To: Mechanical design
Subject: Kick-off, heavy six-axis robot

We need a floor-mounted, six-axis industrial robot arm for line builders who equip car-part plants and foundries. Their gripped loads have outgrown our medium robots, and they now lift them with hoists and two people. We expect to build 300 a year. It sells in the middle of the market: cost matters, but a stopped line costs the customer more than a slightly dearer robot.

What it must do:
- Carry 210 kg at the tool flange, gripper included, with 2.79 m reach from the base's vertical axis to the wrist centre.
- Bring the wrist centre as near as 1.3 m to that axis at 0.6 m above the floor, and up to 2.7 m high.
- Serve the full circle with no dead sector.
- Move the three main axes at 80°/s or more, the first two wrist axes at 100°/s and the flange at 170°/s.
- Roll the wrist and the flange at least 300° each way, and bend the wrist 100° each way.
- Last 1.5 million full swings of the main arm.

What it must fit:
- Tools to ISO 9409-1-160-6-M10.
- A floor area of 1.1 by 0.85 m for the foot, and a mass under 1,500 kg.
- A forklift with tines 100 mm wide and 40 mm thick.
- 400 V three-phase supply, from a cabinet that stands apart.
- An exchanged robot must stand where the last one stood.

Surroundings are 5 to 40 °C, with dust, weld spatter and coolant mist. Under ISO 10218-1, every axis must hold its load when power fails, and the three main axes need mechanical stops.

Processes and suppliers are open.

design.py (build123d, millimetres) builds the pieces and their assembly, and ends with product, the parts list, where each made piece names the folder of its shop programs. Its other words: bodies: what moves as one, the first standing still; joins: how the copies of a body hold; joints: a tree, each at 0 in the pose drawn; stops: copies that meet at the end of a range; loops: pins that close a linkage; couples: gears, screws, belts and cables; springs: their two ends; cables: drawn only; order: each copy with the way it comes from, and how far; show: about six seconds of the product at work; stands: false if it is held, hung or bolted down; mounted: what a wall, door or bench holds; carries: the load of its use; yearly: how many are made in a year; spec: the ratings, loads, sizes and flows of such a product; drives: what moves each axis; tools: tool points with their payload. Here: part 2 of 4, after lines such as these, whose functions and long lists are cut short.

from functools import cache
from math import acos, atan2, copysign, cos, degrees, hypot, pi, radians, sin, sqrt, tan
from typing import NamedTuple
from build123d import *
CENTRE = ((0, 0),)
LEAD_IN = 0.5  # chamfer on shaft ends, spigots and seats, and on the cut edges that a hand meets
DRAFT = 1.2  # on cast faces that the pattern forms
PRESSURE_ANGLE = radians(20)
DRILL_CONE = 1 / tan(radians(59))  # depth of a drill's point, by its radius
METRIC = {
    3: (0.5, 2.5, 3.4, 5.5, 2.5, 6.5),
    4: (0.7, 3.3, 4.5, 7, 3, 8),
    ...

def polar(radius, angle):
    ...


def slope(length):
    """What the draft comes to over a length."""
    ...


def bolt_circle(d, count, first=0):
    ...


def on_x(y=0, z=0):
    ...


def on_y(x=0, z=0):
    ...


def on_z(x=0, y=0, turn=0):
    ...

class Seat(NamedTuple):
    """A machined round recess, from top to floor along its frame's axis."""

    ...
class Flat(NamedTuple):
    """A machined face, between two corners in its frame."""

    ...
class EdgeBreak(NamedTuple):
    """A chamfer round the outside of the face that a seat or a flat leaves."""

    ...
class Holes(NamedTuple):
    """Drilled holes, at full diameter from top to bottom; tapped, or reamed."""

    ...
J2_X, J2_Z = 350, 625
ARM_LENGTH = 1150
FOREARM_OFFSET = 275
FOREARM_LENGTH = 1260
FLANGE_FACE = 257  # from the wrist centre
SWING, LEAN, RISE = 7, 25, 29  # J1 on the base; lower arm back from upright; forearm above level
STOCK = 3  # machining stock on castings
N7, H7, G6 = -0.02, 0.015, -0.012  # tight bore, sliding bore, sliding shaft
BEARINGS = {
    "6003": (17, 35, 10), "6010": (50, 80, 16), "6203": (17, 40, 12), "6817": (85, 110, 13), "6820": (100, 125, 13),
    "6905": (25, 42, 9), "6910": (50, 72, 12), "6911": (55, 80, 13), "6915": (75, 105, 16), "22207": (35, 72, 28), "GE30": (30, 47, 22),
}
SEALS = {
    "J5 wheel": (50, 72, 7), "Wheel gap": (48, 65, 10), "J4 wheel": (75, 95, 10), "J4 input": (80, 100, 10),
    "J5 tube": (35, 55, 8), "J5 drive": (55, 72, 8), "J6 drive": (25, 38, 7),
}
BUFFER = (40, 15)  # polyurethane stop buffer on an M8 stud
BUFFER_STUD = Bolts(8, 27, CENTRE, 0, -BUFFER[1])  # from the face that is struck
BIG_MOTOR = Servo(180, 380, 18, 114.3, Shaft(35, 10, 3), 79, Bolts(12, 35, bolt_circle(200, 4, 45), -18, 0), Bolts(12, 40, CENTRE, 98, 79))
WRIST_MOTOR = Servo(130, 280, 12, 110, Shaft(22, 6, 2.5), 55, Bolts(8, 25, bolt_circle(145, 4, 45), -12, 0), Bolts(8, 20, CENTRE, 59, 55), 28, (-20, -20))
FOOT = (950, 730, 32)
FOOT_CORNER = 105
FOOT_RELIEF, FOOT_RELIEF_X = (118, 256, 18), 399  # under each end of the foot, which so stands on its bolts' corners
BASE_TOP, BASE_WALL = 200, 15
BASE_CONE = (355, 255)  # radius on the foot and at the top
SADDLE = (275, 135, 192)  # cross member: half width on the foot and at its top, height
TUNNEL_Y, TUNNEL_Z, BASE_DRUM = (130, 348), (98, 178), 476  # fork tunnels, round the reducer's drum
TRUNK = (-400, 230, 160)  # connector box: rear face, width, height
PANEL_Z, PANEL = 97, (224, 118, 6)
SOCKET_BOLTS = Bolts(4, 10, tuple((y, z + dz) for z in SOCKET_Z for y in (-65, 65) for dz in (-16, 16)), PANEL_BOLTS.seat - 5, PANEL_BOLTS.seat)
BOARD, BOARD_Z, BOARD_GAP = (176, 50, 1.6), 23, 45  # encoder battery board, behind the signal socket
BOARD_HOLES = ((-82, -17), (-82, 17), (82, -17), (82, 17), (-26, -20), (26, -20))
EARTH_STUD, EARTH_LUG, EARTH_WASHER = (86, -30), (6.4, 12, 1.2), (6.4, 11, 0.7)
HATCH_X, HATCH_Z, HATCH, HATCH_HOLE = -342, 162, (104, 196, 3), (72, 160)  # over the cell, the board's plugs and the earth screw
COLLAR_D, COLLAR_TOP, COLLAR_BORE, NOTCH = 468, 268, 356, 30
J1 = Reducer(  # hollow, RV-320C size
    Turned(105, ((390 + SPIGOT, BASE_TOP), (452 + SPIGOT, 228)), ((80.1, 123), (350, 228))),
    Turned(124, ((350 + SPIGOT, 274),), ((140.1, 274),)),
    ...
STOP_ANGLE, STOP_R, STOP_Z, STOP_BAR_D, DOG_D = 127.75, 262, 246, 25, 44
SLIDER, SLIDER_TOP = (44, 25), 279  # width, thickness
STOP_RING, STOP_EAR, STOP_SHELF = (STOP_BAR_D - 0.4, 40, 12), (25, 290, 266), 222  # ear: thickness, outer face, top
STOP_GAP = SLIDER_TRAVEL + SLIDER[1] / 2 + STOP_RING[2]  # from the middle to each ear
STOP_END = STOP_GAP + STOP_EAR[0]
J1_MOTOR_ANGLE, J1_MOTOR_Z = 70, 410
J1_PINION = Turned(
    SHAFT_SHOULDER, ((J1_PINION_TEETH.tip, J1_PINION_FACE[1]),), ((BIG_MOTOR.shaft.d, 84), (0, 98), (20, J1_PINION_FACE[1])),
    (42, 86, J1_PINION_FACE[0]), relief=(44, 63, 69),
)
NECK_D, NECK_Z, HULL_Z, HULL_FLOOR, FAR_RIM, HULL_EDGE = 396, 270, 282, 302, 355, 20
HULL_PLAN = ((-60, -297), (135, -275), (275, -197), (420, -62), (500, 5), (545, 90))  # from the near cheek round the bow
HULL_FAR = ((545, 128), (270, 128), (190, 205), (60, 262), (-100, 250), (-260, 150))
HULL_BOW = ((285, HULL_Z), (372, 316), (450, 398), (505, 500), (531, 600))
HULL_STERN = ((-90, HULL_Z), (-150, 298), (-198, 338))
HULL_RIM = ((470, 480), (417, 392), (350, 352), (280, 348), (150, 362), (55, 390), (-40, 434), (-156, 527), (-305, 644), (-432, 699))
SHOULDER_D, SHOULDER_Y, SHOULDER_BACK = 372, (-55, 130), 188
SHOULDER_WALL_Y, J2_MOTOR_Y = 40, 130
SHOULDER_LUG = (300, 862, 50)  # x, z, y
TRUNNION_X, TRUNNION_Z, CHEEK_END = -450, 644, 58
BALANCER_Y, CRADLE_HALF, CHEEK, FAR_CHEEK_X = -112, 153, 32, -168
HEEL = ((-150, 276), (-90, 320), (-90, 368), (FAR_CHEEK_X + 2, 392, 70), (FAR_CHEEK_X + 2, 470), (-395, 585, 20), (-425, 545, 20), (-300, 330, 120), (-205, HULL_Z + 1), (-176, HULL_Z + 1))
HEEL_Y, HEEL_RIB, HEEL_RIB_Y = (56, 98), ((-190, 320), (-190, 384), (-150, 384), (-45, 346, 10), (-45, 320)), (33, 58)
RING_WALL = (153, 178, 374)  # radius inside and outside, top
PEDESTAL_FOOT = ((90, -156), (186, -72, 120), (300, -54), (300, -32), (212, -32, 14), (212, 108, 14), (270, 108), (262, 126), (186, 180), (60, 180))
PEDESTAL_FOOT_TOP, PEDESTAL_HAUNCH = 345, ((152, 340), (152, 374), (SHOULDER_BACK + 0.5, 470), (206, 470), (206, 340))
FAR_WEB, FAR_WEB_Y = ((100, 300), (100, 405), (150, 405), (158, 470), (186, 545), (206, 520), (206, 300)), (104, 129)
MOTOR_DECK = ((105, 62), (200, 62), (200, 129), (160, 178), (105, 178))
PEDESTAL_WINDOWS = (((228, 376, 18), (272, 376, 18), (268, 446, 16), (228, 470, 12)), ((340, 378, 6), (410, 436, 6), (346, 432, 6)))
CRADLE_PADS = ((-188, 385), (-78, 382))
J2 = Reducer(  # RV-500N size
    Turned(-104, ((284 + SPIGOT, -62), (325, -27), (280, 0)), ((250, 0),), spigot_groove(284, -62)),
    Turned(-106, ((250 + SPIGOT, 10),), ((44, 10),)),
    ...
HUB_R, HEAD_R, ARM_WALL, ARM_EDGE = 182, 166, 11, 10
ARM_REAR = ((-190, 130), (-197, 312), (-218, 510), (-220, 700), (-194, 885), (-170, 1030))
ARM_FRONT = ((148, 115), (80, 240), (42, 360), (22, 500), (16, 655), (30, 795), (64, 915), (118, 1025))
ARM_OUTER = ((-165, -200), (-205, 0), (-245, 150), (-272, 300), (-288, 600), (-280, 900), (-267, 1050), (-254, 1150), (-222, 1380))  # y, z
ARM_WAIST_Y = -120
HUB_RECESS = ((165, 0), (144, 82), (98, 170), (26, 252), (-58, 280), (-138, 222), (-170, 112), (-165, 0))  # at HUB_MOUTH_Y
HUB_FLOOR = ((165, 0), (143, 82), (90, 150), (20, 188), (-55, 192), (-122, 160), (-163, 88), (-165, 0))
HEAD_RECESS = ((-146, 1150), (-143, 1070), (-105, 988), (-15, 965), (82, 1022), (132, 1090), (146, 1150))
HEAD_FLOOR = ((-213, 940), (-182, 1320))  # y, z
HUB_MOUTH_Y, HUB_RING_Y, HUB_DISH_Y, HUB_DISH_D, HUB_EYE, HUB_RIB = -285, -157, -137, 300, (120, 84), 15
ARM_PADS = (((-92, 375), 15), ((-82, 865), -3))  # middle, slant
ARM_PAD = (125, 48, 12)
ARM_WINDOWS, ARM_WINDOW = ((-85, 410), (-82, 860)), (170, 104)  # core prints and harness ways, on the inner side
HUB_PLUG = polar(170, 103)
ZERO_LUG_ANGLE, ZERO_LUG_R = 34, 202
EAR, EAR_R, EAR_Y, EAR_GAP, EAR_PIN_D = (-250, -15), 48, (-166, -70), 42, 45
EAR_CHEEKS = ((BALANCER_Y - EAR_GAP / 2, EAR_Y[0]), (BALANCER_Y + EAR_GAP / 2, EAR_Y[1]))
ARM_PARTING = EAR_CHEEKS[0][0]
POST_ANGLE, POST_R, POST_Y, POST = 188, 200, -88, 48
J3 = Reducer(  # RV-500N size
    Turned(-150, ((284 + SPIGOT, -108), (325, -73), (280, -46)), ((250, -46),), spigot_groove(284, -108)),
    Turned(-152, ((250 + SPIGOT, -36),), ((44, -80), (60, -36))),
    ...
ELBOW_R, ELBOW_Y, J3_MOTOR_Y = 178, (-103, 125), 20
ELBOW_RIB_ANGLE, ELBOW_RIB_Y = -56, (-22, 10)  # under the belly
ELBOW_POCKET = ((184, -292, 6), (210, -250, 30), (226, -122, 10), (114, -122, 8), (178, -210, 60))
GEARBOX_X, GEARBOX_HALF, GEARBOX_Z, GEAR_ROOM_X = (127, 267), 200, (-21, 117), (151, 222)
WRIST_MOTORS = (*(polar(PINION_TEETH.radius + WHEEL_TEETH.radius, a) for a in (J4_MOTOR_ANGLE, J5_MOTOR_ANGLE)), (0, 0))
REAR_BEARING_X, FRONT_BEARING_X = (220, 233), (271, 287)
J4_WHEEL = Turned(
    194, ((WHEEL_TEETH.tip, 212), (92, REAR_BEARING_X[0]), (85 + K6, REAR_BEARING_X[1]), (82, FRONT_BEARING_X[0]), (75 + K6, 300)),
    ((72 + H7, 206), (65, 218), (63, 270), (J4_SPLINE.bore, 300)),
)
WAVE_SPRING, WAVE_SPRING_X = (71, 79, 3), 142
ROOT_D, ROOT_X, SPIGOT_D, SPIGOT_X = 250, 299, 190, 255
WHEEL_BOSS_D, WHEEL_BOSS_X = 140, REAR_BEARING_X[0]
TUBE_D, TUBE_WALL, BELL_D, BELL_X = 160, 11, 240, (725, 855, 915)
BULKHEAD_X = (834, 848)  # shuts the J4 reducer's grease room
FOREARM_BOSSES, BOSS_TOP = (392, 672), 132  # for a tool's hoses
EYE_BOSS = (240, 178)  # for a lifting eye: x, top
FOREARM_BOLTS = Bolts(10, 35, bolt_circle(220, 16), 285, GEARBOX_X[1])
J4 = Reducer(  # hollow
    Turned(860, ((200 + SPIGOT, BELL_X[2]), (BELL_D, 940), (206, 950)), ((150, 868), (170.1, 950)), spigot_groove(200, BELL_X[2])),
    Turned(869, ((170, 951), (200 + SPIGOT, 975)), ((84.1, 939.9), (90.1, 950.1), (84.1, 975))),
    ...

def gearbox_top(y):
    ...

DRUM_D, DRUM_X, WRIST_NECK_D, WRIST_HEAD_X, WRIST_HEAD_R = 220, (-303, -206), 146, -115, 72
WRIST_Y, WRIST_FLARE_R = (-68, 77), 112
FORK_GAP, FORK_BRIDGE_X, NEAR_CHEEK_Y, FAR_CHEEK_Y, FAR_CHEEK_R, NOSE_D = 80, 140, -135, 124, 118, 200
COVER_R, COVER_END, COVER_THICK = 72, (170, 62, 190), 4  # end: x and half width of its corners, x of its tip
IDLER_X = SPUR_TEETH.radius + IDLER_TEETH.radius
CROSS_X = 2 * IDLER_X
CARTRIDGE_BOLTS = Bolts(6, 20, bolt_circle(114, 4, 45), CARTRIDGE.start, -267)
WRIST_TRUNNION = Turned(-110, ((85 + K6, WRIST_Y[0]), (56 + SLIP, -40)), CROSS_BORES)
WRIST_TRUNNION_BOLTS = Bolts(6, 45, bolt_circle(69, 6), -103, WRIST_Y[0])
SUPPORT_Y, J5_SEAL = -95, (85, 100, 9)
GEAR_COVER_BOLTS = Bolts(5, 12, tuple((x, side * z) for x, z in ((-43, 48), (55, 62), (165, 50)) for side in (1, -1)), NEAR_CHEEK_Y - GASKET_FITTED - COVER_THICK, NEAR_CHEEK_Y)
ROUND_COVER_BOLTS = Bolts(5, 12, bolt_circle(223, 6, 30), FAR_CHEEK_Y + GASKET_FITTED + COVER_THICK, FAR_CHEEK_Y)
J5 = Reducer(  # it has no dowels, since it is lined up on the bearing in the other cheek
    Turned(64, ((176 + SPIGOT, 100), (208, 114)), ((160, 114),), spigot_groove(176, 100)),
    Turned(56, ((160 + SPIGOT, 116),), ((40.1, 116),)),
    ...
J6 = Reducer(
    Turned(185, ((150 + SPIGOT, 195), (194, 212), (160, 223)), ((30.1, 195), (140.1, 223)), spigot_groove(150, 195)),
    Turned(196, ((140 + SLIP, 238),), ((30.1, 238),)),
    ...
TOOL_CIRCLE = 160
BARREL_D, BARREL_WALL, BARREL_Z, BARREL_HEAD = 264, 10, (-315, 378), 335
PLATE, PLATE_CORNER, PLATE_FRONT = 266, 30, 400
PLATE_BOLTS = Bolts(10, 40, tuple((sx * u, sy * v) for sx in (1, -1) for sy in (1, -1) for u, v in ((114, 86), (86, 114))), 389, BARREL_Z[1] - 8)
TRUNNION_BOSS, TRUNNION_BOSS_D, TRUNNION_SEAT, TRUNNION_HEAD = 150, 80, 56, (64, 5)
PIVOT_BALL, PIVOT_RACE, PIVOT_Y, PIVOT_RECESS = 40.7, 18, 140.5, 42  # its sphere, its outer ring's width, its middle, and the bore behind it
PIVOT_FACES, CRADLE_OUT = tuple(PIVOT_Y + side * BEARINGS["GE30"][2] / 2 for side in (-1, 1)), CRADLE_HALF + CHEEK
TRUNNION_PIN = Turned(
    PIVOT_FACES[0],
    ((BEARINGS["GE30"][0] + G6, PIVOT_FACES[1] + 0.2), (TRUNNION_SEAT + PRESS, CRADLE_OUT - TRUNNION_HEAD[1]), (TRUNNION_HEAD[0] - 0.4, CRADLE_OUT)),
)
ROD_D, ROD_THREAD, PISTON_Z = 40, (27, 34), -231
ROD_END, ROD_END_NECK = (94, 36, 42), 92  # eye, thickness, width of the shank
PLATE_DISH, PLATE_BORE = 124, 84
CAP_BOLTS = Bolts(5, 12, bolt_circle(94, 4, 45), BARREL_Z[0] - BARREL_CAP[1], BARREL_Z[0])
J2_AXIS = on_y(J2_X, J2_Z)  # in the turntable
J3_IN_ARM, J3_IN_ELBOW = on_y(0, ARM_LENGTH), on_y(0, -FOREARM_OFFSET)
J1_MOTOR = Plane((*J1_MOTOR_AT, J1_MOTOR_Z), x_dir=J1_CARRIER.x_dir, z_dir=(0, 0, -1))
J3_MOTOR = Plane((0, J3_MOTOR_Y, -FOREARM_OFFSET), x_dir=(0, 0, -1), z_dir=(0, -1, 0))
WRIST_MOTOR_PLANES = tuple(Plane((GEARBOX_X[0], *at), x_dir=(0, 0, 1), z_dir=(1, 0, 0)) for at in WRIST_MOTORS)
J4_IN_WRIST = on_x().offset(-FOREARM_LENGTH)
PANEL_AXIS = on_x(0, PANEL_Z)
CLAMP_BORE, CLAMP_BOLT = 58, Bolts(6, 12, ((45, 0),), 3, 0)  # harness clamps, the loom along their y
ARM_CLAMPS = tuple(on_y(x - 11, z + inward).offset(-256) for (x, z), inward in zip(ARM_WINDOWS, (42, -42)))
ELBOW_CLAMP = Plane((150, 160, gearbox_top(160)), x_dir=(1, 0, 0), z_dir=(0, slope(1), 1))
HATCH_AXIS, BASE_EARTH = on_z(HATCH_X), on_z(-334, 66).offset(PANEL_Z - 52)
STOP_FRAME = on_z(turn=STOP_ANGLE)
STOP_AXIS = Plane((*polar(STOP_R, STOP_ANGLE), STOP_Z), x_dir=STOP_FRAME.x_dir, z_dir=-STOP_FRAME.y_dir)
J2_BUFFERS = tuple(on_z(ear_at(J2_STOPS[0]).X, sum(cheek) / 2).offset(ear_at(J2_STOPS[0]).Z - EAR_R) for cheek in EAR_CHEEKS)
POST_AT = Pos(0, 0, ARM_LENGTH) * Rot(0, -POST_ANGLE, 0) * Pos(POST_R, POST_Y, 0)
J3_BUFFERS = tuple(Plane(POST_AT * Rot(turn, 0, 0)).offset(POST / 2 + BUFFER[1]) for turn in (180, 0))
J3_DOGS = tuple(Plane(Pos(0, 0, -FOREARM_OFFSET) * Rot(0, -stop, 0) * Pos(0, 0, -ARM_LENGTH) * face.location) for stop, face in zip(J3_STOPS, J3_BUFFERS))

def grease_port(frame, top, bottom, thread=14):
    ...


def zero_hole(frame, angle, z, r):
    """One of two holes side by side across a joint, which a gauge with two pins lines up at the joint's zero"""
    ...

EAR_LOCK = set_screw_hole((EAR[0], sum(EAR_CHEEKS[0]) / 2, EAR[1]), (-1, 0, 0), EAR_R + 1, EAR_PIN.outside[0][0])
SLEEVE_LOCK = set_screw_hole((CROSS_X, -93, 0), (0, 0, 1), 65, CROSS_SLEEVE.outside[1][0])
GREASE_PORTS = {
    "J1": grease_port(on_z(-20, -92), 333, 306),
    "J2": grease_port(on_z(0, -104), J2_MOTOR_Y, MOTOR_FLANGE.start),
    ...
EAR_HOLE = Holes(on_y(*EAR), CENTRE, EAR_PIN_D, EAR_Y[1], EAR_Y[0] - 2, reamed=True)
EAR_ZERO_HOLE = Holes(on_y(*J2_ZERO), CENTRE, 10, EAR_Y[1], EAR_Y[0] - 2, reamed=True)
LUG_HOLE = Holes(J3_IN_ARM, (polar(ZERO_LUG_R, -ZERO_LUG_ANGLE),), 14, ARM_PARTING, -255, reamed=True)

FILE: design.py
ARM_CUTS = (
    Seat(on_y(), 2 * HUB_R + 4, J2.case_bolts.face + STOCK, J2.case_bolts.face, 278),
    Seat(on_y(), 284, J2.case_bolts.face, -106, 278, J2.case_bolts.face, sealed=True),
    J2.case_bolts.tapped(on_y()),
    Seat(J3_IN_ARM, 2 * HEAD_R + 4, J3.case_bolts.face + STOCK, J3.case_bolts.face, 278),
    Seat(J3_IN_ARM, 284, J3.case_bolts.face, J3.case.start - 2, 278, J3.case_bolts.face, sealed=True),
    J3.case_bolts.tapped(J3_IN_ARM),
    J2.case_bolts.dowelled(1, on_y()),
    J3.case_bolts.dowelled(1, J3_IN_ARM),
    *(BUFFER_STUD.tapped(face) for face in J3_BUFFERS),
    EAR_ZERO_HOLE,
    EAR_HOLE,
    LUG_HOLE,
    Holes(on_y(*HUB_PLUG), (polar(14, -13), polar(-14, -13)), METRIC[6][1], HUB_RING_Y - 6, HUB_RING_Y + 10, 6, 12),
    EAR_LOCK,
    *(CLAMP_BOLT.tapped(plane) for plane in ARM_CLAMPS),
    *(GREASE_PORTS[name] for name in ("J2 outlet", "J3", "J3 outlet")),
)
ELBOW_FRONT = Seat(on_x(), 264, GEARBOX_X[1] + STOCK, GEARBOX_X[1], 184)
ELBOW_REAR = Flat(on_x(), (-GEARBOX_HALF - 12, -70), (GEARBOX_HALF + 12, GEARBOX_Z[1] + 12), GEARBOX_X[0] - STOCK, GEARBOX_X[0])
TOOLING_SPOTS = tuple(polar(108, 11.25 * k) for k in (7, 9, -5, -11))  # for the table's screws, between those of the forearm
ELBOW_TOOLING = (
    Holes(on_x(), TOOLING_SPOTS, 16, GEARBOX_X[1] + STOCK + 1, GEARBOX_X[1] - 6),
    Holes(on_x(), TOOLING_SPOTS, 16, 95, GEARBOX_X[0] + 6),
    *(Holes(on_x(), TOOLING_SPOTS, 8, x, sum(GEARBOX_X) / 2) for x in GEARBOX_X),
)
ELBOW_CUTS = (
    Seat(J3_IN_ELBOW, 250, -42, J3.carrier.end, 64, -42),
    Seat(J3_MOTOR, 250, -STOCK, 0, 64),
    Seat(J3_MOTOR, BIG_MOTOR.pilot, 0, 7, 64, 0),
    J3.carrier_bolts.sunk(J3_MOTOR_Y, J3_IN_ELBOW),
    J3.carrier_bolts.clear(J3_IN_ELBOW),
    J3.carrier_bolts.dowelled(-1, J3_IN_ELBOW),
    LUG_HOLE._replace(frame=J3_IN_ELBOW, top=ARM_PARTING + 4, bottom=ARM_PARTING + 24),
    BIG_MOTOR.bolts.tapped(J3_MOTOR),
    ELBOW_REAR,
    EdgeBreak(ELBOW_REAR),
    Seat(on_x(), WRIST_MOTOR.pilot, GEARBOX_X[0], GEAR_ROOM_X[0] + 1, 104, GEARBOX_X[0], WRIST_MOTORS[:2]),
    Seat(on_x(), WRIST_MOTOR.pilot, GEARBOX_X[0], GEARBOX_X[0] + 7, 66, GEARBOX_X[0]),
    Seat(on_x(), SEALS["J5 wheel"][1], GEARBOX_X[0] + 7, WAVE_SPRING_X + 1, 66, GEARBOX_X[0] + 7),
    *(WRIST_MOTOR.bolts.tapped(plane) for plane in WRIST_MOTOR_PLANES),
    ELBOW_FRONT,
    EdgeBreak(ELBOW_FRONT),
    Seat(on_x(), SPIGOT_D, GEARBOX_X[1], GEAR_ROOM_X[1] - 1, 184, GEARBOX_X[1], sealed=True),
    Seat(on_x(), 80 + H7, 160, WAVE_SPRING_X, 66, 160),
    FOREARM_BOLTS.tapped(on_x()),
    FOREARM_BOLTS.dowelled(1, on_x()),
    CLAMP_BOLT.tapped(ELBOW_CLAMP),
    Holes(on_z(EYE_BOSS[0]), CENTRE, METRIC[16][1], EYE_BOSS[1], EYE_BOSS[1] - 37, 16, 31),
    *(GREASE_PORTS[name] for name in ("gearbox", "gearbox outlet")),
)
BELL_FACE = Seat(on_x(), BELL_D + 4, BELL_X[2] + STOCK, BELL_X[2], 194)
FOREARM_CUTS = (
    Seat(on_x(), 200, WHEEL_BOSS_X - STOCK, WHEEL_BOSS_X, 88),
    Seat(on_x(), 110 + H7, WHEEL_BOSS_X, FRONT_BEARING_X[0] - 1, 88, WHEEL_BOSS_X),
    Seat(on_x(), 105 + H7, FRONT_BEARING_X[0] - 1, FRONT_BEARING_X[1], 88, FRONT_BEARING_X[0] - 1),
    Seat(on_x(), SEALS["J4 wheel"][1], FRONT_BEARING_X[1], J4_WHEEL.end - 1, 88, FRONT_BEARING_X[1]),
    BELL_FACE,
    Seat(on_x(), 200, BELL_X[2], J4.case.start - 2, 194, BELL_X[2], sealed=True),
    Seat(on_x(), SEALS["J4 input"][1], BULKHEAD_X[1], BULKHEAD_X[0] + 4, 92, BULKHEAD_X[1]),
    EdgeBreak(BELL_FACE),
    FOREARM_BOLTS.dowelled(-1, on_x()),
    J4.case_bolts.dowelled(1, on_x()),
    zero_hole(on_x(), 0, 880, BELL_D / 2),
    GREASE_PORTS["J4"],
    FOREARM_BOLTS.coned(ROOT_X + 2.5, on_x()),
    FOREARM_BOLTS.clear(on_x()),
    J4.case_bolts.tapped(on_x()),
    Holes(Plane.XY, tuple((x, 0) for x in FOREARM_BOSSES), METRIC[8][1], BOSS_TOP, BOSS_TOP - 20, 8, 16),
)
DRUM_FACE = Seat(on_x(), DRUM_D + 4, DRUM_X[0] - STOCK, DRUM_X[0], 194)
WRIST_BODY_CUTS = (
    DRUM_FACE,
    EdgeBreak(DRUM_FACE),
    Seat(on_x(), 200, DRUM_X[0], -285, 126, DRUM_X[0]),
    Seat(on_x(), 134, -285, CARTRIDGE_BOLTS.face, 90),
    Seat(on_x(), 96, CARTRIDGE_BOLTS.face, -212, 90, CARTRIDGE_BOLTS.face),
    CARTRIDGE_BOLTS.tapped(on_x()),
    J4.carrier_bolts.coned(FOREARM_LENGTH + DRUM_X[1] + 2.5, J4_IN_WRIST),
    J4.carrier_bolts.clear(J4_IN_WRIST),
    Seat(on_y(), 104, WRIST_Y[0] - STOCK, WRIST_Y[0], 50),
    Seat(on_y(), 56, WRIST_Y[0], -30, 50, WRIST_Y[0]),
    WRIST_TRUNNION_BOLTS.tapped(on_y()),
    Seat(on_y(), 160, 61, J5.carrier.start, 88, 61),
    J5.carrier_bolts.tapped(on_y()),
    J4.carrier_bolts.dowelled(-1, J4_IN_WRIST),
    zero_hole(on_x(), 0, -260, DRUM_D / 2),
    zero_hole(on_y(), 270, 68, WRIST_FLARE_R),
    *(GREASE_PORTS[name] for name in ("J4 outlet", "wrist", "wrist outlet")),
)
IDLER_HOLE = Holes(on_y(IDLER_X), CENTRE, 16, -109, 2 - FORK_GAP, reamed=True)
FORK_FAR_FACE = Flat(on_y(), (-FAR_CHEEK_R - 2, -FAR_CHEEK_R - 2), (175, FAR_CHEEK_R + 2), FAR_CHEEK_Y + STOCK, FAR_CHEEK_Y)
FORK_NEAR_FACE = Flat(on_y(), (-COVER_R - 2, -COVER_R - 2), (COVER_END[2] + 2, COVER_R + 2), NEAR_CHEEK_Y - STOCK, NEAR_CHEEK_Y)
NOSE_HOLES_END = 177.5  # short of the cross sleeve's bore
NOSE_FACE = Seat(on_x(), NOSE_D + 4, J6.case_bolts.face + STOCK, J6.case_bolts.face, 62)
FORK_CUTS = (
    FORK_NEAR_FACE,
    Seat(on_y(), 110 + N7, -111, SUPPORT_Y, 94, -111),
    Seat(on_y(), J5_SEAL[1], SUPPORT_Y, 1 - FORK_GAP, 94, SUPPORT_Y),
    Seat(on_y(IDLER_X), 26, -111, -109),
    IDLER_HOLE,
    Seat(on_y(CROSS_X), 63, -111, -106, 50),
    Seat(on_y(CROSS_X), 56, -106, -30, 50, -106),
    GEAR_COVER_BOLTS.tapped(on_y()),
    FORK_FAR_FACE,
    Seat(on_y(), 210, J5.case_bolts.face + STOCK, J5.case_bolts.face, 170),
    Seat(on_y(), 176, J5.case_bolts.face, FORK_GAP - 1, 170, J5.case_bolts.face, sealed=True),
    J5.case_bolts.tapped(on_y(), FORK_GAP),
    ROUND_COVER_BOLTS.tapped(on_y()),
    NOSE_FACE,
    *map(EdgeBreak, (FORK_NEAR_FACE, FORK_FAR_FACE, NOSE_FACE)),
    Seat(on_x(), 150, J6.case_bolts.face, J6.case.start - 1, 62, J6.case_bolts.face, sealed=True),
    J6.case_bolts.tapped(on_x(), NOSE_HOLES_END),
    SLEEVE_LOCK,
    J6.case_bolts.dowelled(1, on_x()),
    zero_hole(on_y(), 270, 90, FAR_CHEEK_R),
    zero_hole(on_x(), 90, 186, NOSE_D / 2),
    *(GREASE_PORTS[name] for name in ("J5 outlet", "fork", "fork outlet")),
)
SPACER_SPOTS = tuple((x, y + BOARD_Z) for x, y in BOARD_HOLES)
PANEL_CUTS = tuple(Holes(Plane.XY, spots, METRIC[size][1], PANEL[2], -4, size, PANEL[2] + 2) for size, spots in ((4, SOCKET_BOLTS.spots), (3, SPACER_SPOTS), (6, (EARTH_STUD,))))
CARTRIDGE_CUTS = (CARTRIDGE_BOLTS.clear(),)
WRIST_TRUNNION_CUTS = (WRIST_TRUNNION_BOLTS.sunk(WRIST_TRUNNION.start), WRIST_TRUNNION_BOLTS.clear())
FLANGE_COUNTERBORES = J6.carrier_bolts.sunk(FLANGE_FACE)._replace(mouth=FLANGE_FACE)
TOOL_FLANGE_CUTS = (
    FLANGE_COUNTERBORES,
    J6.carrier_bolts.clear(),
    Holes(Plane.XY, bolt_circle(TOOL_CIRCLE, 6, 30), METRIC[10][1], FLANGE_FACE, FLANGE_FACE - 22, 10, 17, countersunk=True),
    Holes(Plane.XY, bolt_circle(TOOL_CIRCLE, 1), 10, FLANGE_FACE, FLANGE_FACE - 12, reamed=True, countersunk=True),
    J6.carrier_bolts.dowelled(-1),
    zero_hole(Plane.XY, 90, 232, NOSE_D / 2),
    GREASE_PORTS["flange"],
)
BARREL_MOUTH = Seat(Plane.XY, 340, BARREL_Z[1] + STOCK, BARREL_Z[1], BARREL_D - 2 * BARREL_WALL)
BARREL_CUTS = (
    BARREL_MOUTH,
    Holes(Plane.XY, PLATE_BOLTS.spots, 16, BARREL_Z[1], PLATE_BOLTS.face + 3 * DRILL_CONE),
    PLATE_BOLTS.tapped(through=BARREL_HEAD - 25),
    *(Seat(on_y(), TRUNNION_BOSS_D + 4, side * (TRUNNION_BOSS + STOCK), side * TRUNNION_BOSS) for side in (1, -1)),
    *(Seat(on_y(), PIVOT_RECESS, side * TRUNNION_BOSS, side * (PIVOT_FACES[0] - 1)) for side in (1, -1)),
    *(Seat(on_y(), BEARINGS["GE30"][1] + N7, side * TRUNNION_BOSS, side * (PIVOT_Y - PIVOT_RACE / 2), PIVOT_RECESS, side * TRUNNION_BOSS) for side in (1, -1)),
    CAP_BOLTS.tapped(through=BARREL_Z[0] + 15),
    EdgeBreak(BARREL_MOUTH),
)
PLATE_FACE = Flat(Plane.XY, (-PLATE / 2 - 2,) * 2, (PLATE / 2 + 2,) * 2, PLATE_FRONT + STOCK, PLATE_FRONT)
FRONT_PLATE_CUTS = (
    PLATE_FACE,
    EdgeBreak(PLATE_FACE),
    Seat(Plane.XY, PLATE_DISH, PLATE_FRONT, PLATE_FRONT - 2, mouth=PLATE_FRONT),
    Seat(Plane.XY, PLATE_BORE, PLATE_FRONT - 2, BARREL_Z[1] - 0.5, 0, PLATE_FRONT - 2),
    PLATE_BOLTS.sunk(PLATE_FRONT)._replace(mouth=PLATE_FRONT),
    PLATE_BOLTS.clear()._replace(bottom=BARREL_Z[1]),
)
ROD_END_CUTS = (
    Seat(Plane.XY, BEARINGS["22207"][1] + N7, ROD_END[1] / 2, -BEARINGS["22207"][2] / 2, 0, ROD_END[1] / 2),
    Seat(Plane.XY, 64, -BEARINGS["22207"][2] / 2, -ROD_END[1] / 2 - 0.5),
    Seat(on_x(), 60, -ROD_END_NECK - STOCK, -ROD_END_NECK),
    Holes(on_x(), CENTRE, METRIC[ROD_THREAD[0]][1], -ROD_END_NECK, ROD_THREAD[1] + 8 - ROD_END_NECK, ROD_THREAD[0], ROD_THREAD[1] + 3),
)
TRUNNION_PORT = grease_port(Plane.XY, TRUNNION_PIN.end, TRUNNION_PIN.start)  # vents the bore behind the bearing as the pin goes in; its thread takes the puller
SLIDER_HOLE = Holes(Plane.XY, CENTRE, STOP_BAR_D + 0.5, SLIDER[1], -1)

# ---------------------------------------------------------------- features, used inside BuildPart


def disc(frame, d, z0, z1, bore=0, spots=CENTRE, mode=Mode.ADD):
    with BuildSketch(frame.offset(z0)) as round_:
        with Locations(*spots):
            Circle(d / 2)
            if bore:
                Circle(bore / 2, mode=Mode.SUBTRACT)
    return extrude(round_.sketch, z1 - z0, dir=frame.z_dir, mode=mode)


def block(xs, ys, zs, mode=Mode.ADD):
    with Locations((min(xs), min(ys), min(zs))):
        return Box(*(abs(b - a) for a, b in (xs, ys, zs)), align=Align.MIN, mode=mode)


def prism(frame, outline, z0, z1, mode=Mode.ADD, taper=0):
    return extrude(frame.offset(z0) * outline, abs(z1 - z0), dir=frame.z_dir * copysign(1, z1 - z0), taper=taper, mode=mode)


def across(outline, y0, y1, mode=Mode.ADD, taper=0):
    """A side view (x, z), drawn across the robot."""
    return prism(Plane.XZ, outline, -y0, -y1, mode, taper)


def spun(frame, outline, mode=Mode.ADD):
    """A half section (radius, z), turned about the frame's axis."""
    section = Plane(frame.origin, x_dir=frame.x_dir, z_dir=-frame.y_dir)
    return revolve(section * outline, Axis(frame.origin, frame.z_dir), mode=mode)


def shape(*corners):
    """A polygon; a corner with a third number is rounded to that radius."""
    with BuildSketch() as polygon:
        with BuildLine():
            Polyline(*(c[:2] for c in corners), close=True)
        make_face()
        for x, y, radius in (c for c in corners if len(c) == 3):
            fillet(polygon.vertices().sort_by_distance((x, y, 0))[0], radius)
    return polygon.sketch


def belt(*circles):
    """The outline of a belt round circles (x, y, radius), each joined to the next."""
    with BuildSketch() as outline:
        for (x0, y0, r0), (x1, y1, r1) in zip(circles, circles[1:]):
            heading, spread = degrees(atan2(y1 - y0, x1 - x0)), degrees(acos((r0 - r1) / hypot(x1 - x0, y1 - y0)))
            back = [Vector(x0, y0) + Vector(polar(r0, heading + a)) for a in (spread, 180, -spread)]
            front = [Vector(x1, y1) + Vector(polar(r1, heading + a)) for a in (-spread, 0, spread)]
            with BuildLine():
                ThreePointArc(*back)
                Line(back[2], front[0])
                ThreePointArc(*front)
                Line(front[2], back[0])
            make_face()
    return outline.sketch


def octagon(width, depth, corner):
    with BuildSketch() as outline:
        Rectangle(width, depth)
        chamfer(outline.vertices(), corner)
    return outline.sketch


def rounded(width, depth):
    with BuildSketch() as outline:
        RectangleRounded(width, depth, 8)
    return outline.sketch


def oblong(at, length, width, slant=0):
    with BuildSketch() as outline:
        with Locations(at):
            SlotOverall(length, width, rotation=slant)
    return outline.sketch


def edges_at(part, axis, *levels):
    """The edges that lie in planes square to an axis ("X", "Y" or "Z")."""
    return [e for e in part.edges() if any(all(abs(getattr(e @ t, axis) - level) < 0.01 for t in (0, 0.3, 0.5, 1)) for level in levels)]


def turned(piece):
    spun(Plane.XY, shape(*piece.line(), *piece.line(inside=True)[::-1]))
    if piece.relief:
        disc(Plane.XY, *piece.relief, mode=Mode.SUBTRACT)


def machine(*cuts):
    """Takes faces, seats, edges and holes off the part that is being built."""
    for cut in cuts:
        if isinstance(cut, EdgeBreak):
            chamfer(cut.outline(solids().sort_by(SortBy.VOLUME)[-1]).edges(), LEAD_IN)
            continue
        if isinstance(cut, Flat):
            (u0, v0), (u1, v1) = cut.low, cut.high
            prism(cut.frame, shape((u0, v0), (u1, v0), (u1, v1), (u0, v1)), cut.top, cut.floor, Mode.SUBTRACT)
            continue
        r = cut.d / 2
        if isinstance(cut, Seat):
            way = copysign(1, cut.floor - cut.top)
            wide, long = cut.lead_in
            mouth = [(r, cut.top)] if cut.mouth is None else [(r + wide, cut.top), (r + wide, cut.mouth), (r, cut.mouth + way * long)]
            wall = [*dict.fromkeys(mouth), (r, cut.floor), (0, cut.floor)]
        else:
            way = copysign(1, cut.bottom - cut.top)
            run_out = cut.top + way * cut.thread
            mouth = [(cut.tap / 2, cut.top), (cut.tap / 2, run_out), (r, run_out)] if cut.tap else [(r, cut.top)]
            if cut.countersunk:
                mouth[:1] = (mouth[0][0] + LEAD_IN, cut.top), (mouth[0][0], cut.top + way * LEAD_IN)
            wall = [*mouth, (r, cut.bottom), (0, cut.bottom + way * r * DRILL_CONE)]
        with BuildPart() as tool:
            spun(Plane.XY, shape((0, cut.top), *wall))
        add([tool.part.moved(cut.frame.location * Pos(*spot)) for spot in cut.spots], mode=Mode.SUBTRACT)


def cut_teeth(teeth, z0, z1):
    """Cuts involute teeth; one stands on +x."""
    root, tip = teeth.radius - 1.25 * teeth.module, teeth.tip / 2 + 0.1
    foot = max(root, teeth.radius * cos(PRESSURE_ANGLE))
    pitch, edges = 360 / teeth.count, []
    for k in range(teeth.count):
        def flank(tooth, side):
            return [polar(r, tooth * pitch + side * teeth.half_angle(r)) for r in (root, foot, (foot + tip) / 2, tip)]

        rising, falling, following = flank(k, -1), flank(k, 1), flank(k + 1, -1)
        for side in (rising, falling):
            edges += [Edge.make_three_point_arc(*side[1:])] + ([Edge.make_line(*side[:2])] if foot > root else [])
        edges += [Edge.make_line(rising[3], falling[3]), Edge.make_line(falling[0], following[0])]
    prism(Plane.XY, Face(Wire.make_circle(tip + 1), [Wire(edges)]), z0, z1, Mode.SUBTRACT)


def spline_hole(teeth):
    """The corners of the broach for a hub on this spline."""
    full = teeth._replace(backlash=-0.02)
    radii = (teeth.bore / 2 - 0.1, teeth.radius - teeth.module / 3, teeth.radius + teeth.module / 3, teeth.tip / 2 + 0.1)
    flank = [(r, full.half_angle(r)) for r in radii]
    tooth = [(r, -a) for r, a in flank] + flank[::-1]
    return [polar(r, 360 * k / teeth.count + a) for k in range(teeth.count) for r, a in tooth]


def cut_spline_hole(teeth, z0, z1):
    prism(Plane.XY, shape(*spline_hole(teeth)), z0, z1, Mode.SUBTRACT)


def cut_mitre_teeth(mitre):
    """Cuts gaps that taper to the apex; a gap lies on +x."""
    sections = []
    for size in (1.1, 0.6):
        one, other = ([p * size for p in mitre.flank(side)] for side in (1, -1))
        rim = [Edge.make_three_point_arc(*one), Edge.make_line(one[2], other[2]), Edge.make_three_point_arc(*other[::-1]), Edge.make_line(other[0], one[0])]
        sections.append(Face(Wire(rim)))
    gap = loft(sections, ruled=True, mode=Mode.PRIVATE)
    with PolarLocations(0, mitre.count):
        add(gap, mode=Mode.SUBTRACT)


def cut_keyway(shaft, z0, z1):
    block((0, shaft.keyway), (-shaft.key / 2, shaft.key / 2), (z0, z1), Mode.SUBTRACT)

def add_key(shaft, z0, z1):
    block((0, shaft.d / 2 + shaft.proud), (0.01 - shaft.key / 2, shaft.key / 2 - 0.01), (z0, z1))


# ---------------------------------------------------------------- castings, with their machining stock; not cored, they are the pattern's shape


@cache
def base_casting(cored=True):
    length, width, thick = FOOT
    foot_half, top_half, height = SADDLE
    rear, trunk_width, trunk_height = TRUNK
    with BuildPart() as tunnels:
        for side in (1, -1):
            prism(on_x(), shape(*((side * TUNNEL_Y[i], TUNNEL_Z[k], 5) for i, k in ((0, 0), (1, 0), (1, 1), (0, 1)))), -length / 2, length / 2)
        disc(Plane.XY, BASE_DRUM, 0, BASE_TOP, mode=Mode.SUBTRACT)
    with BuildPart() as base:
        across(shape((-foot_half, thick), (foot_half, thick), (top_half, height, 12), (-top_half, height, 12)), -width / 2, width / 2)
        end = width / 2 - slope(thick + STOCK)
        prism(on_x(), shape((-end, thick), (end, thick), (end - slope(height), thick + height), (slope(height) - end, thick + height)), -length, length, Mode.INTERSECT)
        fillet([e for e in base.edges() if abs(e.center().Y) > width / 4 and e.center().Z > thick + 1], 6)
        prism(Plane.XY, octagon(length, width, FOOT_CORNER), -STOCK, thick, taper=DRAFT)
        spun(Plane.XY, shape((0, thick), (BASE_CONE[0], thick), (BASE_CONE[1], BASE_TOP + STOCK), (0, BASE_TOP + STOCK)))
        trunk_foot = trunk_width / 2 + slope(trunk_height)
        prism(on_x(), shape((-trunk_foot, thick), (trunk_foot, thick), (trunk_width / 2, trunk_height, 8), (-trunk_width / 2, trunk_height, 8)), rear, 0)
        prism(HATCH_AXIS, rounded(*HATCH[:2]), trunk_height, HATCH_Z + STOCK, taper=DRAFT)
        if not cored:
            return base.part
        prism(HATCH_AXIS, rounded(*HATCH_HOLE), PANEL_Z, HATCH_Z + STOCK, Mode.SUBTRACT)
        add(tunnels.part, mode=Mode.SUBTRACT)
        # Hollow from below, with the reducer's room and the cable way
        roof = TUNNEL_Z[0] - BASE_WALL
        room = ((0, -STOCK), (325, -STOCK), (325, 45), (303, roof, 10), (198, roof, 10), (198, 166), (192, 172), (192, BASE_TOP + STOCK), (0, BASE_TOP + STOCK))
        spun(Plane.XY, shape(*room), Mode.SUBTRACT)
        across(shape((-240, -STOCK), (240, -STOCK), (240, 45), (208, roof - 1, 10), (-208, roof - 1, 10), (-240, 45)), -TUNNEL_Y[1], TUNNEL_Y[1], Mode.SUBTRACT)
        across(shape((150, 60), (296, 60), (252, 148, 10), (150, 148)), -95, 95, Mode.SUBTRACT)
        for side in (1, -1):
            prism(on_z(side * FOOT_RELIEF_X), rounded(*FOOT_RELIEF[:2]), -STOCK, FOOT_RELIEF[2], Mode.SUBTRACT, 4 * DRAFT)
        prism(PANEL_AXIS, shape((-95, -52, 3), (95, -52, 3), (95, 50, 3), (-95, 50, 3)), rear, -150, Mode.SUBTRACT)
    return base.part


@cache
def collar_casting():
    with BuildPart() as collar:
        foot, inner = BASE_TOP - STOCK, COLLAR_BORE / 2 - STOCK
        ring = ((223, foot), (COLLAR_D / 2 + 0.7, foot), (COLLAR_D / 2 - 0.7, COLLAR_TOP, 2), (inner + 1, COLLAR_TOP), (inner, J1.case.end - STOCK), (222, J1.case.end - STOCK))
        spun(Plane.XY, shape(*ring))
        # Shelf and ears for J1's stop
        thick, face, top = STOP_EAR
        with BuildSketch() as shelf:
            add(shape((150, -STOP_END - 1), (face + 1, -STOP_END - 1, 6), (face + 1, STOP_END + 1, 6), (150, STOP_END + 1)))
            Circle(COLLAR_D / 2 - 6, mode=Mode.SUBTRACT)
        prism(STOP_FRAME, shelf.sketch, foot, top, taper=DRAFT)
        low, high = STOP_GAP - slope(STOP_Z - STOP_SHELF), STOP_GAP + slope(top - STOP_Z)
        with BuildPart(mode=Mode.SUBTRACT):
            prism(STOP_AXIS.rotated((0, 0, 90)), shape((-low, STOP_SHELF - STOP_Z, 3), (low, STOP_SHELF - STOP_Z, 3), (high, top - STOP_Z), (-high, top - STOP_Z)), -60, 60)
            spun(Plane.XY, shape(*ring), Mode.SUBTRACT)
    return collar.part


def turntable_hull():
    """The boat-shaped body from which cradle, tub and shoulder pedestal are carved."""
    tail = Vector(TRUNNION_X, TRUNNION_Z) + Vector(polar(CHEEK_END, 228))
    beyond = tail + (tail - Vector(HULL_STERN[2])) * 0.4
    with BuildSketch() as side:
        with BuildLine():
            Line(HULL_STERN[0], HULL_BOW[0])
            Spline(*HULL_BOW, (534, beyond.Y), tangents=((1, 0), (0, 1)))
            Polyline((534, beyond.Y), beyond, HULL_STERN[2])
            Spline(*HULL_STERN, tangents=((-1, 0), (tail - Vector(HULL_STERN[2])).normalized()))
        make_face()
    with BuildSketch() as plan:
        with BuildLine():
            Spline(*HULL_PLAN, tangents=((1, 0), (0.3, 1)))
            Polyline(HULL_PLAN[-1], *HULL_FAR[:2])
            Spline(*HULL_FAR[1:])
            Polyline(HULL_FAR[-1], (-700, HULL_FAR[-1][1]), (-700, HULL_PLAN[0][1]), HULL_PLAN[0])
        make_face()
    with BuildSketch() as sky:
        with BuildLine():
            Spline(*HULL_RIM)
            ThreePointArc(HULL_RIM[-1], (TRUNNION_X - CHEEK_END, TRUNNION_Z), tail - Vector(3, 3))
            Polyline(tail - Vector(3, 3), (-750, tail.Y), (-750, 800), (HULL_RIM[0][0], 800), HULL_RIM[0])
        make_face()
    with BuildPart() as above:
        across(sky.sketch, -350, 350)
        block((FAR_CHEEK_X, 600), (-20, 350), (FAR_RIM, 800))
        block((-750, 600), (BALANCER_Y + CRADLE_HALF + CHEEK, 350), (FAR_RIM, 800))
        block((-750, -100), (BALANCER_Y - CRADLE_HALF, BALANCER_Y + CRADLE_HALF), (385, 800))
        block((SHOULDER_BACK, 600), SHOULDER_Y, (0, J2_Z - 15), Mode.SUBTRACT)
    with BuildPart() as hull:
        across(side.sketch, -350, 350)
        prism(Plane.XY, plan.sketch, 0, 900, Mode.INTERSECT)
        fillet([e for e in hull.edges() if e.center().Y < 0 and e.center().Z < 600 and abs((e % 0.5).Y) < 0.99], HULL_EDGE)
        add(above.part, mode=Mode.SUBTRACT)
    return hull.part


def turntable_tub():
    """The open room between the turntable's walls."""
    inside = BALANCER_Y - CRADLE_HALF
    with BuildSketch() as plan:
        with BuildLine():
            Spline((-60, inside), (128, -250), (260, -178), (400, -45), tangents=((1, 0), (1, 1)))
            Line((400, -45), (250, 118))
            Spline((250, 118), (177, 189), (56, 242), (-94, 231), (-260, 122))
            Polyline((-260, 122), (-400, 122), (-400, inside), (-60, inside))
        make_face()
    with BuildPart() as tub:
        across(shape((-300, 458), (-125, HULL_FLOOR, 60), (335, HULL_FLOOR, 90), (450, 440), (450, 500), (-300, 500)), -350, 350)
        prism(Plane.XY, plan.sketch, 0, 900, Mode.INTERSECT)
        block((SHOULDER_BACK, 600), SHOULDER_Y, (0, 900), Mode.SUBTRACT)
        block((-750, FAR_CHEEK_X), (BALANCER_Y + CRADLE_HALF, BALANCER_Y + CRADLE_HALF + CHEEK), (0, 900), Mode.SUBTRACT)
    return tub.part


@cache
def turntable_casting():
    near, far = SHOULDER_Y
    lug_x, lug_z, lug_y = SHOULDER_LUG
    with BuildPart() as pedestal_room:
        across(shape((206, HULL_FLOOR + 2, 8), (325, HULL_FLOOR + 2, 60), (432, 408), (480, 500), (206, 560)), near + 25, far - 18)
        disc(J2_AXIS, SHOULDER_D, near, far, mode=Mode.SUBTRACT)
    with BuildPart() as feet:  # of pedestal and far cheek
        prism(Plane.XY, shape(*PEDESTAL_FOOT), HULL_FLOOR - 2, PEDESTAL_FOOT_TOP)
        across(shape(*PEDESTAL_HAUNCH), near + 1, FAR_WEB_Y[0] + 1)
        across(shape(*HEEL), *HEEL_Y)
        disc(Plane.XY, 2 * RING_WALL[0] + 12, 0, RING_WALL[2] + 100, mode=Mode.SUBTRACT)
    with BuildPart() as motor_pad:  # its chamfer is cast, since the shoulder leaves a cutter no room beside it
        prism(J1_MOTOR, octagon(BIG_MOTOR.frame, BIG_MOTOR.frame, 6), -STOCK, 24)
        chamfer(edges_at(motor_pad, "Z", J1_MOTOR_Z + STOCK), STOCK + LEAD_IN)
    with BuildPart() as turntable:
        add(turntable_hull())
        add(turntable_tub(), mode=Mode.SUBTRACT)
        spun(J2_AXIS, shape((0, near - 1), (SHOULDER_D / 2, near - 1, 4), (SHOULDER_D / 2, far + 1, 14), (0, far + 1)))
        across(belt((lug_x + 5, 790, 52), (lug_x, lug_z, 27)), lug_y - 12, lug_y + 12)
        for pad in CRADLE_PADS:
            across(oblong(pad, 72, 22, 90), -309, -290)
        # Neck with the gear room's dome, and the J1 motor's pedestal
        dome = ((0, NECK_Z - STOCK), (NECK_D / 2, NECK_Z - STOCK), (NECK_D / 2 + 1, 306), (165, 310, 14), (155, 333, 5), (66, 333, 5), (60, 343, 3), (0, 343))
        spun(Plane.XY, shape(*dome))
        across(shape(*HEEL_RIB), *HEEL_RIB_Y)
        inner, outer, top = RING_WALL
        spun(Plane.XY, shape((inner - 1, 300), (inner, top, 5), (outer, top, 5), (outer + 3, 310, 8), (NECK_D / 2 - 2, 304), (NECK_D / 2 - 2, 300)))
        add(feet.part)
        across(shape(*FAR_WEB), *FAR_WEB_Y)
        prism(Plane.XY, shape(*MOTOR_DECK), J1_MOTOR_Z - 24, J1_MOTOR_Z - 1)
        # J1's dog, and the seats of J2's buffers
        spun(on_z(*polar(STOP_R, STOP_ANGLE + 180)), shape((0, NECK_Z), (DOG_D / 2 - 0.2, NECK_Z), (DOG_D / 2 + 0.1, HULL_Z + 1), (0, HULL_Z + 1)))
        for face in J2_BUFFERS:
            spun(face, shape((0, -BUFFER[1]), (22, -BUFFER[1], 2), (28, HULL_FLOOR - 2 - face.origin.Z), (0, HULL_FLOOR - 2 - face.origin.Z)))
        disc(J1_MOTOR, 130, 0, J1_MOTOR_Z - 290)
        add(motor_pad.part)
        # Cored rooms
        spun(Plane.XY, shape((0, 260), (172, 260), (172, 271), (121, 271), (121, 310, 3), (42, 310), (42, 350), (0, 350)), Mode.SUBTRACT)
        disc(J1_MOTOR, 62, -STOCK, J1_PINION.end + 3, mode=Mode.SUBTRACT)
        disc(J1_MOTOR, 50, 0, J1_MOTOR_Z - NECK_Z, mode=Mode.SUBTRACT)
        shoulder_room = (
            (0, near - 1), (168, near - 1), (168, 12, 6), (140, 12), (134, 4), (122, 4), (122, 7), (35, 7), (35, 38), (84, 38), (86, SHOULDER_WALL_Y + STOCK),
            (114, SHOULDER_WALL_Y + STOCK), (118, 36), (166, 36, 10), (166, 82, 10), (122, 82), (122, 113), (152, 113), (154, far + 1), (0, far + 1),
        )
        spun(J2_AXIS, shape(*shoulder_room), Mode.SUBTRACT)
        add(pedestal_room.part, mode=Mode.SUBTRACT)
        # Windows under the shoulder, and the drain in the bow
        for window in PEDESTAL_WINDOWS:
            across(shape(*window), near - 1, near + 26, Mode.SUBTRACT)
        prism(on_x(), shape((-175, 276), (-123, 276), (-95, 312, 3), (-140, 312, 3)), 280, 400, Mode.SUBTRACT)
    return turntable.part


def arm_slab(outer, inner):
    """What lies between the lower arm's bowed outer face and its inner face, each moved inward."""
    face = [(y + outer, z) for y, z in ARM_OUTER]
    hub, waist, head = J2.case_bolts.face - 3 - inner, ARM_WAIST_Y - inner, J3.case_bolts.face - 3 - inner
    with BuildSketch() as front:
        with BuildLine():
            Spline(*face)
            Polyline(face[0], (hub, face[0][1]), (hub, 110))
            Spline((hub, 110), (waist, 420), (head, 1000), tangents=((0, 1), (0, 1), (0, 1)))
            Polyline((head, 1000), (head, face[-1][1]), face[-1])
        make_face()
    with BuildPart() as slab:
        prism(on_x(), front.sketch, -400, 400)
    return slab.part


def outward(points, by, z=0):
    """Points of a side view, moved away from an axis at height z."""
    return [Vector(p) + (Vector(p) - Vector(0, z)).normalized() * by for p in points]


def hub_recess(wall=0):
    """The recess in the lower arm's hub, or that recess with its wall."""
    with BuildPart() as recess:
        for y, points in ((HUB_RING_Y + wall, HUB_FLOOR), (HUB_MOUTH_Y, HUB_RECESS)):
            with BuildSketch(Plane.XZ.offset(-y)):
                with BuildLine():
                    CenterArc((0, 0), points[0][0] + 1.4 * wall, 180, 180)
                    Spline(*outward(points, 1.4 * wall), tangents=((0, 1), (0, -1)))
                make_face()
        loft(ruled=True)
    return recess.part


def head_recess(wall=0):
    floor = [(y + wall, z) for y, z in HEAD_FLOOR]
    with BuildSketch() as outline:
        with BuildLine():
            CenterArc((0, ARM_LENGTH), HEAD_RECESS[-1][0] + wall, 0, 180)
            Spline(*outward(HEAD_RECESS, wall, ARM_LENGTH), tangents=((0, -1), (0, 1)))
        make_face()
    with BuildPart() as recess:
        across(outline.sketch, -280, -150, taper=1.5 * DRAFT)
        prism(on_x(), shape(*floor, (-330, floor[1][1]), (-330, floor[0][1])), -200, 200, Mode.INTERSECT)
        fillet(recess.faces().filter_by(GeomType.PLANE).sort_by(Axis.Y)[-1].edges(), 8)
    return recess.part


def arm_outline(inset):
    hub, head = HUB_R - inset, HEAD_R - inset
    with BuildSketch() as outline:
        with BuildLine():
            CenterArc((0, 0), hub, 180, 180)
            Spline((hub, 0), *((x - 1.2 * inset, z) for x, z in ARM_FRONT), (head, ARM_LENGTH), tangents=((0, 1), (0, 1)))
            CenterArc((0, ARM_LENGTH), head, 0, 180)
            Spline((-hub, 0), *((x + inset, z) for x, z in ARM_REAR), (-head, ARM_LENGTH), tangents=((0, 1), (0, 1)))
        make_face()
    return outline.sketch


@cache
def arm_casting(cored=True):
    with BuildSketch() as room_outline:
        with BuildLine():
            front = Spline(*((x - ARM_WALL, z) for x, z in ARM_FRONT))
            rear = Spline(*((x + ARM_WALL, z) for x, z in ARM_REAR), (-HEAD_R + 12, ARM_LENGTH - 85))
            Line(front @ 0, rear @ 0)
            Line(front @ 1, rear @ 1)
        make_face()
        Circle(HUB_R - 12, mode=Mode.SUBTRACT)
        with Locations((0, ARM_LENGTH)):
            Circle(HEAD_R, mode=Mode.SUBTRACT)
    with BuildPart() as room:
        across(room_outline.sketch, -320, 0)
        add(arm_slab(ARM_WALL, ARM_WALL), mode=Mode.INTERSECT)
        add([hub_recess(ARM_WALL), head_recess(ARM_WALL)], mode=Mode.SUBTRACT)
        for window in ARM_WINDOWS:
            across(oblong(window, *ARM_WINDOW, 90), -170, -60)
        for plane in ARM_CLAMPS:
            prism(plane, oblong((24, 0), 84, 26), 0, -30, Mode.SUBTRACT)
    with BuildPart() as pads:
        for at, slant in ARM_PADS:
            across(oblong(at, *ARM_PAD[:2], slant), -260, -320, taper=2 * DRAFT)
        add(arm_slab(-ARM_PAD[2], 0), mode=Mode.INTERSECT)
    with BuildPart() as lug:
        (x0, z0), (x1, z1) = polar(125, ZERO_LUG_ANGLE), polar(ZERO_LUG_R, ZERO_LUG_ANGLE)
        across(belt((x0, ARM_LENGTH + z0, 52), (x1, ARM_LENGTH + z1, 22)), ARM_PARTING, -320, taper=DRAFT)
        add(arm_slab(2, 0), mode=Mode.INTERSECT)
    with BuildPart() as arm:
        for y in (-320, 0):
            loft([Plane.XZ.offset(-at) * arm_outline(slope(abs(at - ARM_PARTING))) for at in (ARM_PARTING, y)], ruled=True)
        add(arm_slab(0, 0), mode=Mode.INTERSECT)
        fillet([e for e in arm.edges() if abs((e % 0.5).Y) < 0.9 and e not in edges_at(arm, "Y", ARM_PARTING)], ARM_EDGE)
        for frame, r, face in ((on_y(), HUB_R - 3, J2.case_bolts.face), (J3_IN_ARM, HEAD_R - 2, J3.case_bolts.face)):
            spun(frame, shape((0, face - 20), (r + 0.5, face - 20), (r, face + STOCK), (0, face + STOCK)))
        add(pads.part)
        add(lug.part)
        # Fork for the balancer's rod end
        for cheek in EAR_CHEEKS:
            across(belt((-110, 15, 95), (*EAR, EAR_R + 0.3)), *cheek, taper=DRAFT)
        # Post for J3's buffers
        post = Plane(POST_AT * Rot(-90, 0, 0))
        side = POST / 2 + slope(POST_Y - ARM_PARTING)
        for inner, end in ((-45, -185), (-45, J3.case_bolts.face - 1), (-21, POST_Y + 20)):
            prism(post, shape((inner, -side), (23, -side, 4), (23, side, 4), (inner, side)), ARM_PARTING - POST_Y, end - POST_Y, taper=DRAFT)
        # Recesses in both hubs; the lower one has a ring, an eye, three ribs and a gusset
        add(head_recess(), mode=Mode.SUBTRACT)
        add(hub_recess(), mode=Mode.SUBTRACT)
        mouth, (eye, pupil), dish = HUB_RING_Y, (d / 2 for d in HUB_EYE), HUB_DISH_D / 2
        spun(on_y(), shape((eye, mouth), (dish, mouth), (dish - 1, HUB_DISH_Y, 4), (eye + 1, HUB_DISH_Y, 4)), Mode.SUBTRACT)
        spun(on_y(), shape((0, mouth), (pupil, mouth), (pupil - 1, HUB_DISH_Y, 4), (0, HUB_DISH_Y)), Mode.SUBTRACT)
        for angle in (-LEAN, 120 - LEAN, 240 - LEAN):
            across(oblong(polar(105, angle), 116, HUB_RIB + 1, angle), HUB_DISH_Y, HUB_RING_Y, taper=2 * DRAFT)
        gusset = Plane((-112, 0, 135), x_dir=(0.2, 0, 1), z_dir=(-1, 0, 0.2))
        with BuildPart():
            prism(gusset, shape((0, HUB_RING_Y + 2), (128, HUB_RING_Y + 2), (128, -250), (0, HUB_RING_Y - 3)), -HUB_RIB, HUB_RIB)
            across(oblong((-100, 195), 200, HUB_RIB + 2, 79), HUB_RING_Y + 2, -260, Mode.INTERSECT, DRAFT)
        across(oblong(HUB_PLUG, 50, 20, 13), HUB_RING_Y, HUB_RING_Y - 6, taper=2 * DRAFT)
        if not cored:
            return arm.part
        # Cored rooms for the reducers and the harness
        spun(on_y(), shape((0, -50), (139, -50), (139, -126, 10), (0, -126)), Mode.SUBTRACT)
        spun(J3_IN_ARM, shape((0, -100), (139, -100), (139, -172, 10), (0, -172)), Mode.SUBTRACT)
        add(room.part, mode=Mode.SUBTRACT)
    return arm.part


def elbow_outline(inset):
    front = 258 - inset
    with BuildSketch() as side:
        with BuildLine():
            hub = CenterArc((0, -FOREARM_OFFSET), ELBOW_R - inset, 70, 230)
            Spline(hub @ 1, (174 - 1.4 * inset, -352), (230 - 1.2 * inset, -258), (front, -110), tangents=(hub % 1, (0.1, 1)))
            Polyline((front, -110), (front, -40), (138 + inset, -40), (138 + inset, -85 - inset), hub @ 0)
        make_face()
    return side.sketch


def gearbox_outline():
    half = ((GEARBOX_HALF, gearbox_top(GEARBOX_HALF), 8), (GEARBOX_HALF, GEARBOX_Z[0], 8), (95, -85, 20), (60, -113, 20))
    return shape((0, gearbox_top(0), 100), *half, (0, -115, 100), *((-y, z, r) for y, z, r in half[::-1]))


@cache
def elbow_casting(cored=True):
    (near, far), (rear, front) = ELBOW_Y, GEARBOX_X
    with BuildPart() as gearbox:
        prism(on_x(), gearbox_outline(), rear + 2, front)
        wide, ridge = GEARBOX_HALF + 1, front - 1
        prism(Plane.XY, shape((rear, -wide), (ridge - slope(wide), -wide), (ridge, 0, 300), (ridge - slope(wide), wide), (rear, wide)), -130, 130, Mode.INTERSECT)
        fillet([e for e in gearbox.edges() if e.center().X > front - 8], 6)
        for at in WRIST_MOTORS:
            prism(on_x(*at), octagon(132, 132, 4), rear - STOCK, rear + 2)
        for z in (20, 78):
            across(oblong((196, z), 82, 17), -GEARBOX_HALF, -GEARBOX_HALF - 7, taper=4 * DRAFT)
        prism(Plane.XY, shape((front, 125), (front, GEARBOX_HALF + 1), (front - 34, GEARBOX_HALF + 1)), -120, 120, Mode.SUBTRACT)
        prism(on_x(), shape((GEARBOX_HALF + 1, 16), (GEARBOX_HALF + 1, -80), (105, -80)), 170, front, Mode.SUBTRACT)
    with BuildPart() as elbow:
        for y in ELBOW_Y:
            loft([Plane.XZ.offset(-at) * elbow_outline(slope(abs(at))) for at in (0, y)], ruled=True)
        prism(on_x(), shape((-15, -460), (far + 10, -460), (far + 10, -305)), -300, 300, Mode.SUBTRACT)
        fillet([e for e in edges_at(elbow, "Y", near) if e.center().Z < -120], 6)
        add(gearbox.part)
        spun(on_x(), shape((0, 190), (108, 190), (130, 235, 10), (130, front + STOCK), (0, front + STOCK)))
        spun(on_z(EYE_BOSS[0]), shape((0, 110), (24, 110), (20, EYE_BOSS[1], 8), (0, EYE_BOSS[1])))
        # Zero mark, opposite the lower arm's lug
        x, z = polar(ZERO_LUG_R + 2, ZERO_LUG_ANGLE - 2)
        across(oblong((x, z - FOREARM_OFFSET), 56, 44, ZERO_LUG_ANGLE), near + 20, ARM_PARTING + 4, taper=DRAFT)
        x, z = polar(ELBOW_R - 4, ELBOW_RIB_ANGLE)
        across(oblong((x, z - FOREARM_OFFSET), 22, 10, ELBOW_RIB_ANGLE), *ELBOW_RIB_Y)
        # The dogs that meet J3's buffers
        for dog in J3_DOGS:
            corners = (dog.from_local_coords((u, 0, w)) for u, w in ((-32, 0), (11, 0), (6, 22), (-60, 70)))
            across(shape(*((p.X, p.Z) for p in corners)), near + 2, POST_Y + 20)
        if not cored:
            return elbow.part
        # Cored rooms for reducer, motor and gears
        reducer_room = ((0, near), (166, near), (166, -42, 6), (122, -42), (122, -39), (32, -39))
        motor_room = ((32, J3_MOTOR_Y + STOCK), (120, J3_MOTOR_Y + STOCK), (124, -16, 8), (152, -16, 8), (155, far), (0, far))
        spun(J3_IN_ELBOW, shape(*reducer_room, *motor_room), Mode.SUBTRACT)
        across(shape(*ELBOW_POCKET), near + 18, far, Mode.SUBTRACT)
        prism(on_x(), belt((*WRIST_MOTORS[0], 57), (0, 0, 97), (*WRIST_MOTORS[1], 57)), *GEAR_ROOM_X, Mode.SUBTRACT)
        disc(on_x(), 100, GEAR_ROOM_X[0], 160)
        disc(on_x(), SPIGOT_D - 2 * STOCK, GEAR_ROOM_X[1], front + STOCK, mode=Mode.SUBTRACT)
        disc(on_x(), 104, rear - STOCK, GEAR_ROOM_X[0], spots=WRIST_MOTORS[:2], mode=Mode.SUBTRACT)
        disc(on_x(), 66, rear - STOCK, 160, mode=Mode.SUBTRACT)
    return elbow.part


@cache
def forearm_casting(cored=True):
    r, bell = TUBE_D / 2, BELL_D / 2
    flare, shoulder, front = BELL_X
    rear, end, (back, fore) = WHEEL_BOSS_X - STOCK, front + STOCK, BULKHEAD_X
    outside = ((WHEEL_BOSS_D / 2 + STOCK, rear), (WHEEL_BOSS_D / 2 + STOCK, SPIGOT_X - STOCK, 2), (SPIGOT_D / 2 + STOCK, SPIGOT_X - STOCK),
               (SPIGOT_D / 2 + STOCK, GEARBOX_X[1] - STOCK), (ROOT_D / 2, GEARBOX_X[1] - STOCK), (ROOT_D / 2, ROOT_X - 0.2, 3),
               (r + 8, ROOT_X + 2, 12), (r, 350, 200), (r, flare + 55, 200), (bell, shoulder, 12), (bell, end))
    inside = ((97, end), (97, fore, 3), (46, fore), (46, back), (85, back, 4), (r - TUBE_WALL, flare + 68, 60), (r - TUBE_WALL, 328, 20), (44, 304), (44, rear))
    with BuildPart() as forearm:
        spun(on_x(), shape(*outside, *(inside if cored else ((0, end), (0, rear)))))
        for x in FOREARM_BOSSES:
            spun(on_z(x), shape((0, r - 6), (17, r - 6), (14, BOSS_TOP, 6), (0, BOSS_TOP)))
    return forearm.part
